Subject: Leaning blanket ladder for our home range

Hello,

We sell bedding and bath textiles, and customers keep asking where to put the throws and towels that they use every day. We would like a blanket ladder: an indoor rack that leans against a wall and is never climbed. We expect to sell 20,000 a year.

It should hold at least six throws, each weighing up to 2 kg and folded to 400 mm wide. A soaked bath sheet can weigh 5 kg; a rung carrying one should not sag by more than 1.5 mm. Even on the highest rung, a fold 50 mm thick must hang down the back without touching the wall. On the lowest, a 500 mm drop must stay off the floor. Please leave 140 mm clear between rungs, so that a hand with a folded throw passes through.

Homes are small. Keep it under 1.9 m tall, 550 mm wide and 260 mm from its front foot to the wall, and under 4 kg, so that one person can move it.

People pull throws off carelessly, and children pull harder. A tug of 100 N towards the room, on any rung, must not bring it down. Small holes in the wall are acceptable. The range has a pale, natural look, and no metal should be seen from the room. It will stand on smooth, level floors, often in bathrooms.

It goes out by parcel in a carton of at most 1900 x 250 x 100 mm. One person must be able to put it together with an ordinary screwdriver.

Our retail price leaves about 15 euros for the packed product, so please watch the number of different pieces and operations.

Regards,
Purchasing, home textiles

**Design reasoning**

**What the throws and the tug ask for**

The cloth is light. Seven throws of 2 kg make 140 N over the whole ladder, and one soaked bath sheet puts 50 N on a single rung. The harder case is the 100 N tug. A light rack that leans steeply has little weight to resist it, so staying up is a separate problem from carrying cloth.

**Room behind the top rung**

A plain ladder touches the wall with the tops of its rails. Even if it used the full 260 mm of depth, a 1727 mm ladder would lean only 7.6°. A rung 86 mm below the rail ends would then have about 16 mm behind it, and the brief needs 50 mm.

So the rails stand off the wall. Two level arms run back from the rail tops and a crossbar joins their ends. The arms are 74 mm long and the bar is 20 mm thick. The top rung has about 83 mm to the bar and 103 mm to the wall.

The lean is 3.5°, which gives 229 mm from toe to wall. At 5° the same bracket would need about 274 mm. The feet are cut at the lean angle to stand flat, and the arms are mitred to match, so the bar meets the wall with its whole face.

**Seven rungs inside 1.9 m**

The lowest rung is 551 mm above the floor at its centre, so a 500 mm drop hangs clear. The pitch along the rail is 182 mm, which leaves 162 mm between rungs. Seven rungs give a height of 1727 mm. An eighth at this pitch would make it about 1909 mm, over the limit.

The rails are 440 mm apart inside, enough for a 400 mm fold, and 500 mm over their outer faces.

**Bamboo bar, thick rails and slim rungs**

Clear beech would be strong enough, but long, straight, knot-free pieces must be sorted out of boards. Laminated bamboo comes as moulded bar with eased edges, so the cost aim decides for it. It also has the pale look.

The rungs are 20 mm square with 4 mm edge radii. With a modulus of about 9 GPa, 50 N at mid-span gives 50 × 450³ / (48 × 9000 × 12,200) = 0.9 mm of sag. A 15 mm rung would sag 2.5 mm and fail. Rungs of 30 mm rail stock would add about 1.1 kg and take the ladder past 4 kg.

The rails are 30 mm square. That width holds the whole rung joint: a 6.5 mm counterbore for the screw head outside, 18.5 mm of wood under it, and a 5 mm pocket inside. The arms are the same stock, and one arm fits both sides, which saves a section and a piece.

**A rung joint that the buyer can make**

A glued frame would be 500 mm wide and the carton is 250 mm, so the rungs travel loose. A plain butt joint with one screw would let the rung turn, and a second screw in each end would add fourteen. Instead, each rung end sits in a square pocket, 5 mm deep with 0.5 mm of play. The pocket stops the rung turning and carries its load. One 5 x 50 mm countersunk screw pulls the end against the pocket floor, which sets the width of the ladder.

The head lies at the bottom of a 12 mm counterbore, 6.5 mm deep, so the screw enters the rung by 50 + 6.5 − 25 = 31.5 mm. A ribbed cap in bamboo colour presses into the counterbore and hides the head. It sits 0.3 mm under the face, in a recess with a 0.5 mm gap for a knife tip, so the screw can be tightened later.

**The arm joint**

A screw through the front of the rail would need one more cap on each side, in full view. The arm is therefore glued on at the factory with two 6 x 40 mm beech dowels. They lie side by side, 12 mm apart, which leaves 6 mm of wood between them and to each side. One above the other, they would share the same fibres and bring the upper one close to the rail's end.

**Keeping it on the wall**

Free-standing, the ladder is held only by its weight: 33 N acting 84 mm behind the toe is 2.8 N·m, so 1.7 N at the top rung lifts it off the wall. A strap would stop that, but it adds a piece and can be seen. Two keyholes in the wall face of the crossbar add no piece and stay hidden. They drop over two 4 mm pan-head screws that the buyer sets 400 mm apart, close to the arms, so that a pull bends the bar little.

A 100 N tug at the top rung puts up to 100 × 1641 / 1715 = 96 N on the wall screws. If one takes it all, its head presses on about 13 mm² of lip at 7.4 MPa. The lips are 4 mm thick, with the grain running out of their roots. The slots are longer than the drop needs, so the feet keep carrying the weight.

The wall screws hold only the top. On any rung below the highest, the same tug would slide an empty ladder's feet into the room, so a cord ties each foot to the wall. That adds two different pieces, the cord and its eye. A tug on the lowest rung puts 100 × (1715 − 551) / (1715 − 150) = 74 N on the cords, and the ladder's own weight adds 2 N. One 3 mm cord of braided polyester can take it all, even knotted. It runs through a 5 mm hole in the rail, and its 10 mm stopper knot bears on the front. The hole is 160 mm up the rail, which keeps the knot behind the toe. The cord meets the wall about 150 mm up, above most skirting boards, and is tied there to a screw eye coated in white plastic, which is turned in by hand. Two pan-head screws, two eyes and four universal plugs come in the carton; the model still lacks them.

**Making 20,000 a year**

Every bamboo piece starts as finished bar. Rungs are sawn and bored at both ends in a jig. Arms are mitred and bored in a jig. Rails are sawn with parallel end cuts and routed for pockets and screw holes, and the dowel and cord holes are jig-drilled. The pocket corners have a 4.25 mm radius, so an 8 mm cutter can make them. The crossbar's screw holes and keyholes are routed from the wall side in one set-up. The bamboo pieces get clear varnish, with the glue faces left bare. Screws, dowels and caps are stock items; the cords are bought cut to length and knotted at one end.

**Order of assembly**

At the factory, two dowels and an arm are glued to each rail. At home, the buyer lays the left side down, stands the seven rungs in its pockets and eases the right side onto their free ends. The rung screws follow, then the crossbar with its two screws, then the caps. Next, the ladder is lifted over the wall screws and set down. Last, each cord goes through its rail from the front and is tied tight to its eye.

**Check against the brief**

- **Throws:** met. Seven rungs, 440 mm between the rails, 162 mm between rungs.
- **Soaked bath sheet:** met by calculation, 0.9 mm of sag against 1.5 mm.
- **Room at the wall and floor:** met. 103 mm behind the top rung; the lowest rung's upper face is 561 mm up.
- **Size:** met at 1727 x 500 x 229 mm.
- **Mass:** met. 4.7 litres of bamboo at 0.7 kg/l plus screws is about 3.4 kg.
- **Carton:** met. The sides stack to about 1737 x 105 x 60 mm, and the rungs and bar lie beside the rails.
- **One person, one screwdriver:** to be tested; not met on masonry or tile. A cross-head screwdriver drives every screw of the ladder, but meeting seven loose rungs at once is fiddly. In masonry or tile the four plugs also need a drill, so the screwdriver alone falls short there; purchasing must say whether that is acceptable, or the wall fixings must change.
- **No metal in sight:** met with the caps in; the eyes behind the feet are coated.
- **100 N tug:** met by calculation on every rung, with the wall screws in and the cords tied; the keyhole lips, the crossbar's screwed ends and the knots are to be tested. At the top rung about 6 N reaches the feet, and friction at an estimated 0.25 holds 8 N. From the second-highest rung down, an empty ladder's feet would slide out without the cords, which take up to 76 N. Without the wall screws the target fails everywhere, so the leaflet must ask for screws and cords alike. I would not release the ladder, which could fall on a child, without the cords and the fixings for all four wall holes in the carton.
- **Bathroom use:** to be tested. Varnish is the only seal, and the end grain of the feet is the weak place.
- **15 euros:** not costed. Common stock, one arm for both sides, jig drilling and home assembly serve it.

I accept one more trade-off. There are no pads at feet or wall, which saves pieces but leaves grip to the varnish. The crossbar stays open: it has one screw at each end, only 15 mm from the end of the wood, where the countersunk head can split the bamboo, and the tug runs through this joint. It must be tried with the screws driven tight and the tug applied; if an end splits, flat-seated heads must replace the countersunk ones before release.

design.py (build123d, millimetres) builds the pieces and their assembly, and ends with product, the parts list, where each made piece names the folder of its shop programs. Its other words: joins: how the copies of a body hold; order: each copy with the way it comes from, and how far; stands: false if it is held, hung or bolted down; mounted: what a wall, door or bench holds; carries: the load of its use; yearly: how many are made in a year; spec: the ratings, loads, sizes and flows of such a product.

FILE: design.py
"""Leaning blanket ladder of laminated bamboo: two sides, seven rungs and a bar against the wall."""
from math import cos, radians, sin, tan

from build123d import *

HEIGHT = 1727
WIDTH = 500
DEPTH = 229  # toe to wall
LEAN = 3.5

RAIL = 30  # square stock of rails and arms
EDGE_R = 2  # long edges; the sawn ends are eased in sanding and drawn sharp
BAR_THICK = 20  # the crossbar is as high as the arms

RUNG = 20  # square
RUNG_R = 4
RUNG_COUNT = 7
FIRST_RUNG = 552  # along the rail, from the foot
RUNG_PITCH = 182
POCKET_DEPTH = 5  # square pockets keep the rungs from turning, and carry them if a screw slackens
POCKET_PLAY = 0.5  # room for varnish and cutting tolerance

SCREW_D = 5  # countersunk wood screw 5 x 50 with a cross recess
SCREW_LENGTH = 50
HEAD_D = 2 * SCREW_D
HEAD_SINK = 0.5  # keeps the crossbar's screw heads off the wall
CLEARANCE_D = 5.5
PILOT_D = 3.5
PILOT_DEPTH = 35
BORE_D = 12  # counterbore of each rung screw; its wall holds the cap
BORE_DEPTH = 6.5  # leaves room between the screw's head and the cap's stem

CAP_D = 15  # cover caps for 12 mm holes, in the bamboo's colour, hide the rung screws
CAP_THICK = 1
CAP_STEM = 4
CAP_WALL = 1
RIB_HEIGHT = 0.4
RIB_GRIP = 0.1  # the ribs are 0.4 over the bore when free; drawn pressed in
CAP_SINK = 0.3  # keeps the cap under the rail's face
CAP_GAP = 0.5  # takes a knife tip, to lift the cap when a screw needs tightening

DOWEL_D = 6  # two glued dowels 6 x 40 in each arm joint
DOWEL_LENGTH = 40
DOWEL_PITCH = 12  # side by side, each in its own fibres and well below the rail's end
DOWEL_PLAY = 0.1  # 6 over the flutes, which hold the glue; drawn plain and this much under
DOWEL_DEPTH = DOWEL_LENGTH / 2 + 1

# Keyholes against tipping; they take the wall screws from the carton, 4 mm pan head (head 8 x 3.1)
KEYHOLE_PITCH = 400
KEYHOLE_D = 10  # lets the head in
KEYHOLE_DROP = 10  # upright and across the grain; the feet stay on the floor and carry the weight
KEYHOLE_NECK = 5
KEYHOLE_LIP = 4
UNDERCUT_WIDTH = 9.5
UNDERCUT_HEIGHT = 4

# Cords against sliding feet; each is tied to a plastic-coated screw eye in the wall
CORD_D = 3
CORD_HOLE_D = 5
CORD_STATION = 160  # along the rail; keeps the knot behind the toe and the eye above most skirting boards
KNOT_D = 10

SIN, COS, TAN = sin(radians(LEAN)), cos(radians(LEAN)), tan(radians(LEAN))
LEFT, RIGHT = -1, 1
SIDE_X = (WIDTH - RAIL) / 2
RAIL_LENGTH = HEIGHT / COS
RUNG_LENGTH = WIDTH - 2 * (RAIL - POCKET_DEPTH)
POCKET = RUNG + POCKET_PLAY
POCKET_R = RUNG_R + POCKET_PLAY / 2
RECESS_D = CAP_D + 2 * CAP_GAP
RECESS_DEPTH = CAP_THICK + CAP_SINK
KEYHOLE_DEPTH = KEYHOLE_LIP + UNDERCUT_HEIGHT
KNOT_Y = -RAIL / 2 - (KNOT_D ** 2 - CORD_HOLE_D ** 2) ** 0.5 / 2  # the knot sits on the edge of its hole
CORD_LENGTH = (DEPTH - RAIL / 2 / COS) / COS - (CORD_STATION + CORD_D / 2) * TAN - KNOT_Y  # from knot to wall
ARM_Z = HEIGHT - RAIL / 2
ARM_Y = RAIL / COS + ARM_Z * TAN
ARM_LENGTH = DEPTH - BAR_THICK - ARM_Y
ARM_STATION = (ARM_Z + RAIL / 2 * SIN) / COS  # middle of the arm joint, along the rail
RUNG_STATIONS = [FIRST_RUNG + i * RUNG_PITCH for i in range(RUNG_COUNT)]
DOWEL_OFFSETS = [-DOWEL_PITCH / 2, DOWEL_PITCH / 2]
MITRE_FACE = Plane((0, 0, 0), x_dir=(1, 0, 0), z_dir=(0, -COS, SIN))  # of the arm; its y runs up the rail


def make_rail(side):
    """Along z from the middle of the foot; both ends are cut to lie level when it leans."""
    foot = Plane.XY.rotated((LEAN, 0, 0))
    outer_faces = [Plane((side * RAIL / 2, 0, z), z_dir=(side, 0, 0)) for z in RUNG_STATIONS]
    inner_faces = [Plane((-side * RAIL / 2, 0, z), x_dir=(0, 1, 0), z_dir=(-side, 0, 0)) for z in RUNG_STATIONS]
    with BuildPart() as rail:
        with BuildSketch(Plane.XY.offset(-RAIL)):
            RectangleRounded(RAIL, RAIL, EDGE_R)
        extrude(amount=RAIL_LENGTH + 2 * RAIL)
        split(bisect_by=foot, keep=Keep.TOP)
        split(bisect_by=foot.offset(HEIGHT), keep=Keep.BOTTOM)
        with BuildSketch(*inner_faces):
            RectangleRounded(POCKET, POCKET, POCKET_R)
        extrude(amount=-POCKET_DEPTH, mode=Mode.SUBTRACT)
        with Locations(*outer_faces):
            Hole(RECESS_D / 2, RECESS_DEPTH)
            Hole(BORE_D / 2, BORE_DEPTH)
            with Locations((0, 0, -BORE_DEPTH)):
                CounterSinkHole(CLEARANCE_D / 2, HEAD_D / 2, RAIL, counter_sink_angle=90)
        with Locations(*[Plane((x, RAIL / 2, ARM_STATION), z_dir=(0, 1, 0)) for x in DOWEL_OFFSETS]):
            Hole(DOWEL_D / 2, DOWEL_DEPTH)
        with Locations(Plane((0, RAIL / 2, CORD_STATION), z_dir=(0, 1, 0))):
            Hole(CORD_HOLE_D / 2)
    return rail.part


def make_left_rail():
    return make_rail(LEFT)


def make_right_rail():
    return make_rail(RIGHT)


def make_arm():
    """Along y from the middle of its mitred end; the same piece serves both sides."""
    back = Plane((0, ARM_LENGTH, 0), x_dir=(1, 0, 0), z_dir=(0, 1, 0))
    with BuildPart() as arm:
        with BuildSketch(back):
            RectangleRounded(RAIL, RAIL, EDGE_R)
        extrude(amount=-ARM_LENGTH - RAIL)
        split(bisect_by=MITRE_FACE, keep=Keep.BOTTOM)
        with Locations(*[MITRE_FACE * Pos(x, 0) for x in DOWEL_OFFSETS]):
            Hole(DOWEL_D / 2, DOWEL_DEPTH)
        with Locations(back):
            Hole(PILOT_D / 2, PILOT_DEPTH)
    return arm.part


def make_rung():
    with BuildPart() as rung:
        with BuildSketch(Plane.YZ):
            RectangleRounded(RUNG, RUNG, RUNG_R)
        extrude(amount=RUNG_LENGTH / 2, both=True)
        with Locations(*[Plane((side * RUNG_LENGTH / 2, 0, 0), z_dir=(side, 0, 0)) for side in (LEFT, RIGHT)]):
            Hole(PILOT_D / 2, PILOT_DEPTH)
    return rung.part


def make_crossbar():
    """Lies across the ends of both arms and bears on the wall."""
    back = Plane((0, BAR_THICK / 2, 0), x_dir=(0, 0, 1), z_dir=(0, 1, 0))  # its x runs upward
    keyholes = [back * Pos(0, side * KEYHOLE_PITCH / 2) for side in (LEFT, RIGHT)]
    with BuildPart() as bar:
        with BuildSketch(Plane.YZ):
            RectangleRounded(BAR_THICK, RAIL, EDGE_R)
        extrude(amount=WIDTH / 2, both=True)
        # screwed to the arms from the wall side
        with Locations(*[back * Pos(0, side * SIDE_X) for side in (LEFT, RIGHT)]):
            CounterSinkHole(CLEARANCE_D / 2, HEAD_D / 2 + HEAD_SINK, BAR_THICK, counter_sink_angle=90)
        with BuildSketch(*keyholes):
            SlotCenterToCenter(KEYHOLE_DROP, KEYHOLE_NECK)
            with Locations((-KEYHOLE_DROP / 2, 0)):
                Circle(KEYHOLE_D / 2)
        extrude(amount=-KEYHOLE_DEPTH, mode=Mode.SUBTRACT)
        with BuildSketch(*[keyhole * Pos(0, 0, -KEYHOLE_LIP) for keyhole in keyholes]):
            SlotCenterToCenter(KEYHOLE_DROP, UNDERCUT_WIDTH)
        extrude(amount=-UNDERCUT_HEIGHT, mode=Mode.SUBTRACT)
    return bar.part


def make_cap():
    """The flange stands on z = 0; two ribs on the hollow stem grip in the counterbore."""
    crest, rib = (BORE_D + RIB_GRIP) / 2, CAP_STEM / 2
    root = crest - RIB_HEIGHT
    with BuildPart() as cap:
        with BuildSketch():
            Circle(CAP_D / 2)
        extrude(amount=CAP_THICK)
        with BuildSketch(Plane.XZ):
            with Locations((0, 0), (0, -rib)):
                Polygon((root - CAP_WALL, 0), (root - CAP_WALL, -rib), (root, -rib), (crest, -rib / 2), (crest, 0),
                        align=None)
        revolve(axis=Axis.Z)
    return cap.part


def make_dowel():
    with BuildPart() as dowel:
        Cylinder((DOWEL_D - DOWEL_PLAY) / 2, DOWEL_LENGTH)
        chamfer(dowel.edges().filter_by(GeomType.CIRCLE), 1)
    return dowel.part


def make_cord():
    """Along z from the middle of its stopper knot, a ball here; drawn taut, and to the wall in place of the eye."""
    with BuildPart() as cord:
        Sphere(KNOT_D / 2)
        with BuildSketch():
            Circle(CORD_D / 2)
        extrude(amount=CORD_LENGTH)
    return cord.part


def make_screw():
    head, shank, point, cross_width, cross_depth = HEAD_D / 2, SCREW_D / 2, 6, 1, 2
    with BuildPart() as screw:
        with BuildSketch(Plane.XZ):
            Polygon((0, 0), (0, -SCREW_LENGTH), (0.2, -SCREW_LENGTH), (shank, point - SCREW_LENGTH),
                    (shank, shank - head), (head, 0), align=None)
        revolve(axis=Axis.Z)
        with BuildSketch():
            Rectangle(SCREW_D, cross_width)
            Rectangle(cross_width, SCREW_D)
        extrude(amount=-cross_depth, mode=Mode.SUBTRACT)
    return screw.part


if __name__ == "__main__":
    arm, rung, cap, dowel, screw, cord = make_arm(), make_rung(), make_cap(), make_dowel(), make_screw(), make_cord()
    sides = (LEFT, RIGHT)
    leaning = Pos(0, RAIL / 2 / COS, 0) * Rot(-LEAN, 0, 0)
    rung_ends = [leaning * Pos(side * WIDTH / 2, 0, z) * Rot(0, side * 90, 0) for side in sides for z in RUNG_STATIONS]
    dowel_seats = [leaning * Pos(side * SIDE_X + x, RAIL / 2, ARM_STATION) for side in sides for x in DOWEL_OFFSETS]
    assembly = Compound(children=[
        leaning * Pos(-SIDE_X, 0, 0) * make_left_rail(),  # Left rail-1
        leaning * Pos(SIDE_X, 0, 0) * make_right_rail(),  # Right rail-1
        *[Pos(side * SIDE_X, ARM_Y, ARM_Z) * arm for side in sides],  # Arm
        *[place * Rot(90, 0, 0) * dowel for place in dowel_seats],  # Dowel
        *[leaning * Pos(0, 0, z) * rung for z in RUNG_STATIONS],  # Rung
        Pos(0, DEPTH - BAR_THICK / 2, ARM_Z) * make_crossbar(),  # Crossbar-1
        *[place * Pos(0, 0, -BORE_DEPTH) * screw for place in rung_ends],  # Screw
        *[Pos(side * SIDE_X, DEPTH - HEAD_SINK, ARM_Z) * Rot(-90, 0, 0) * screw for side in sides],  # Screw
        *[place * Pos(0, 0, -RECESS_DEPTH) * cap for place in rung_ends],  # Screw cap
        *[leaning * Pos(side * SIDE_X, KNOT_Y, CORD_STATION) * Rot(-90, 0, 0) * cord for side in sides],  # Cord
    ])


def copies(name, count):
    return [f"{name}-{i + 1}" for i in range(count)]


def glued_side(rail, arm, dowels):
    """The joins and the steps of one side, which is glued up at the factory."""
    joins = [[arm, rail, "glue"]] + [[dowel, piece, "glue"] for dowel in dowels for piece in (rail, arm)]
    steps = [{"put": [rail]},
             {"put": dowels, "from": [0, COS, -SIN], "travel": DOWEL_LENGTH},
             {"put": [arm], "from": [0, COS, -SIN], "travel": DOWEL_LENGTH}]
    return joins, steps


rungs = copies("Rung", RUNG_COUNT)
caps, screws = copies("Screw cap", 2 * RUNG_COUNT), copies("Screw", 2 * RUNG_COUNT + 2)
dowels, cords = copies("Dowel", 4), copies("Cord", 2)
left_joins, left_steps = glued_side("Left rail-1", "Arm-1", dowels[:2])
right_joins, right_steps = glued_side("Right rail-1", "Arm-2", dowels[2:])
BAMBOO = {"material": "bamboo", "finish": "bamboo"}  # laminated strip under clear varnish

product = {
    "name": "Bamboo blanket ladder",
    "yearly": 20000,
    "pieces": {
        "Left rail": {"folder": "left_rail", **BAMBOO},
        "Right rail": {"folder": "right_rail", **BAMBOO},
        "Arm": {"folder": "arm", **BAMBOO},
        "Rung": {"folder": "rung", **BAMBOO},
        "Crossbar": {"folder": "crossbar", **BAMBOO},
        "Dowel": {"bought": f"fluted dowel {DOWEL_D} x {DOWEL_LENGTH}", "material": "beech", "finish": "beech"},
        "Screw": {"bought": f"WOOD {SCREW_D}x{SCREW_LENGTH}", "finish": "zinc steel"},
        "Screw cap": {"bought": f"ribbed cover cap {CAP_D} mm for a {BORE_D} mm hole",
                      "material": "LDPE", "finish": "#d9c494 plastic"},
        "Cord": {"bought": f"braided polyester cord {CORD_D} mm, knotted at one end",
                 "material": "PET", "finish": "#d9c494 plastic"},
    },
    "joins": [
        *left_joins,
        *right_joins,
        *[[cap, "Left rail-1", "press"] for cap in caps[:RUNG_COUNT]],
        *[[cap, "Right rail-1", "press"] for cap in caps[RUNG_COUNT:]],
    ],
    "order": [
        *left_steps,
        {"group": "right side", "steps": right_steps},
        {"put": rungs, "from": [1, 0, 0], "travel": 20},
        {"put": ["@right side"], "from": [1, 0, 0], "travel": 20},
        {"put": screws[:RUNG_COUNT], "from": [-1, 0, 0], "travel": 60},
        {"put": screws[RUNG_COUNT:-2], "from": [1, 0, 0], "travel": 60},
        {"put": ["Crossbar-1"], "from": [0, 1, 0], "travel": 20},
        {"put": screws[-2:], "from": [0, 1, 0], "travel": 60},
        {"put": caps[:RUNG_COUNT], "from": [-1, 0, 0], "travel": 10},
        {"put": caps[RUNG_COUNT:], "from": [1, 0, 0], "travel": 10},
        {"put": cords, "from": [0, -COS, SIN], "travel": CORD_LENGTH},
    ],
    "stands": False,
    "mounted": ["Crossbar-1", *cords],  # the wall keeps the bar by two screws in its keyholes, each cord by an eye
    "carries": [{"on": rungs, "newtons": 140}],  # a 2 kg blanket on each rung
    "spec": {"size": [WIDTH, DEPTH, HEIGHT], "grams": 3400,
             "loads": [{"on": rungs[-1], "newtons": 50, "way": [0, 0, -1]},
                       {"on": rungs[-1], "newtons": 100, "way": [0, -1, 0]}]},  # a tug on a blanket, into the room
}
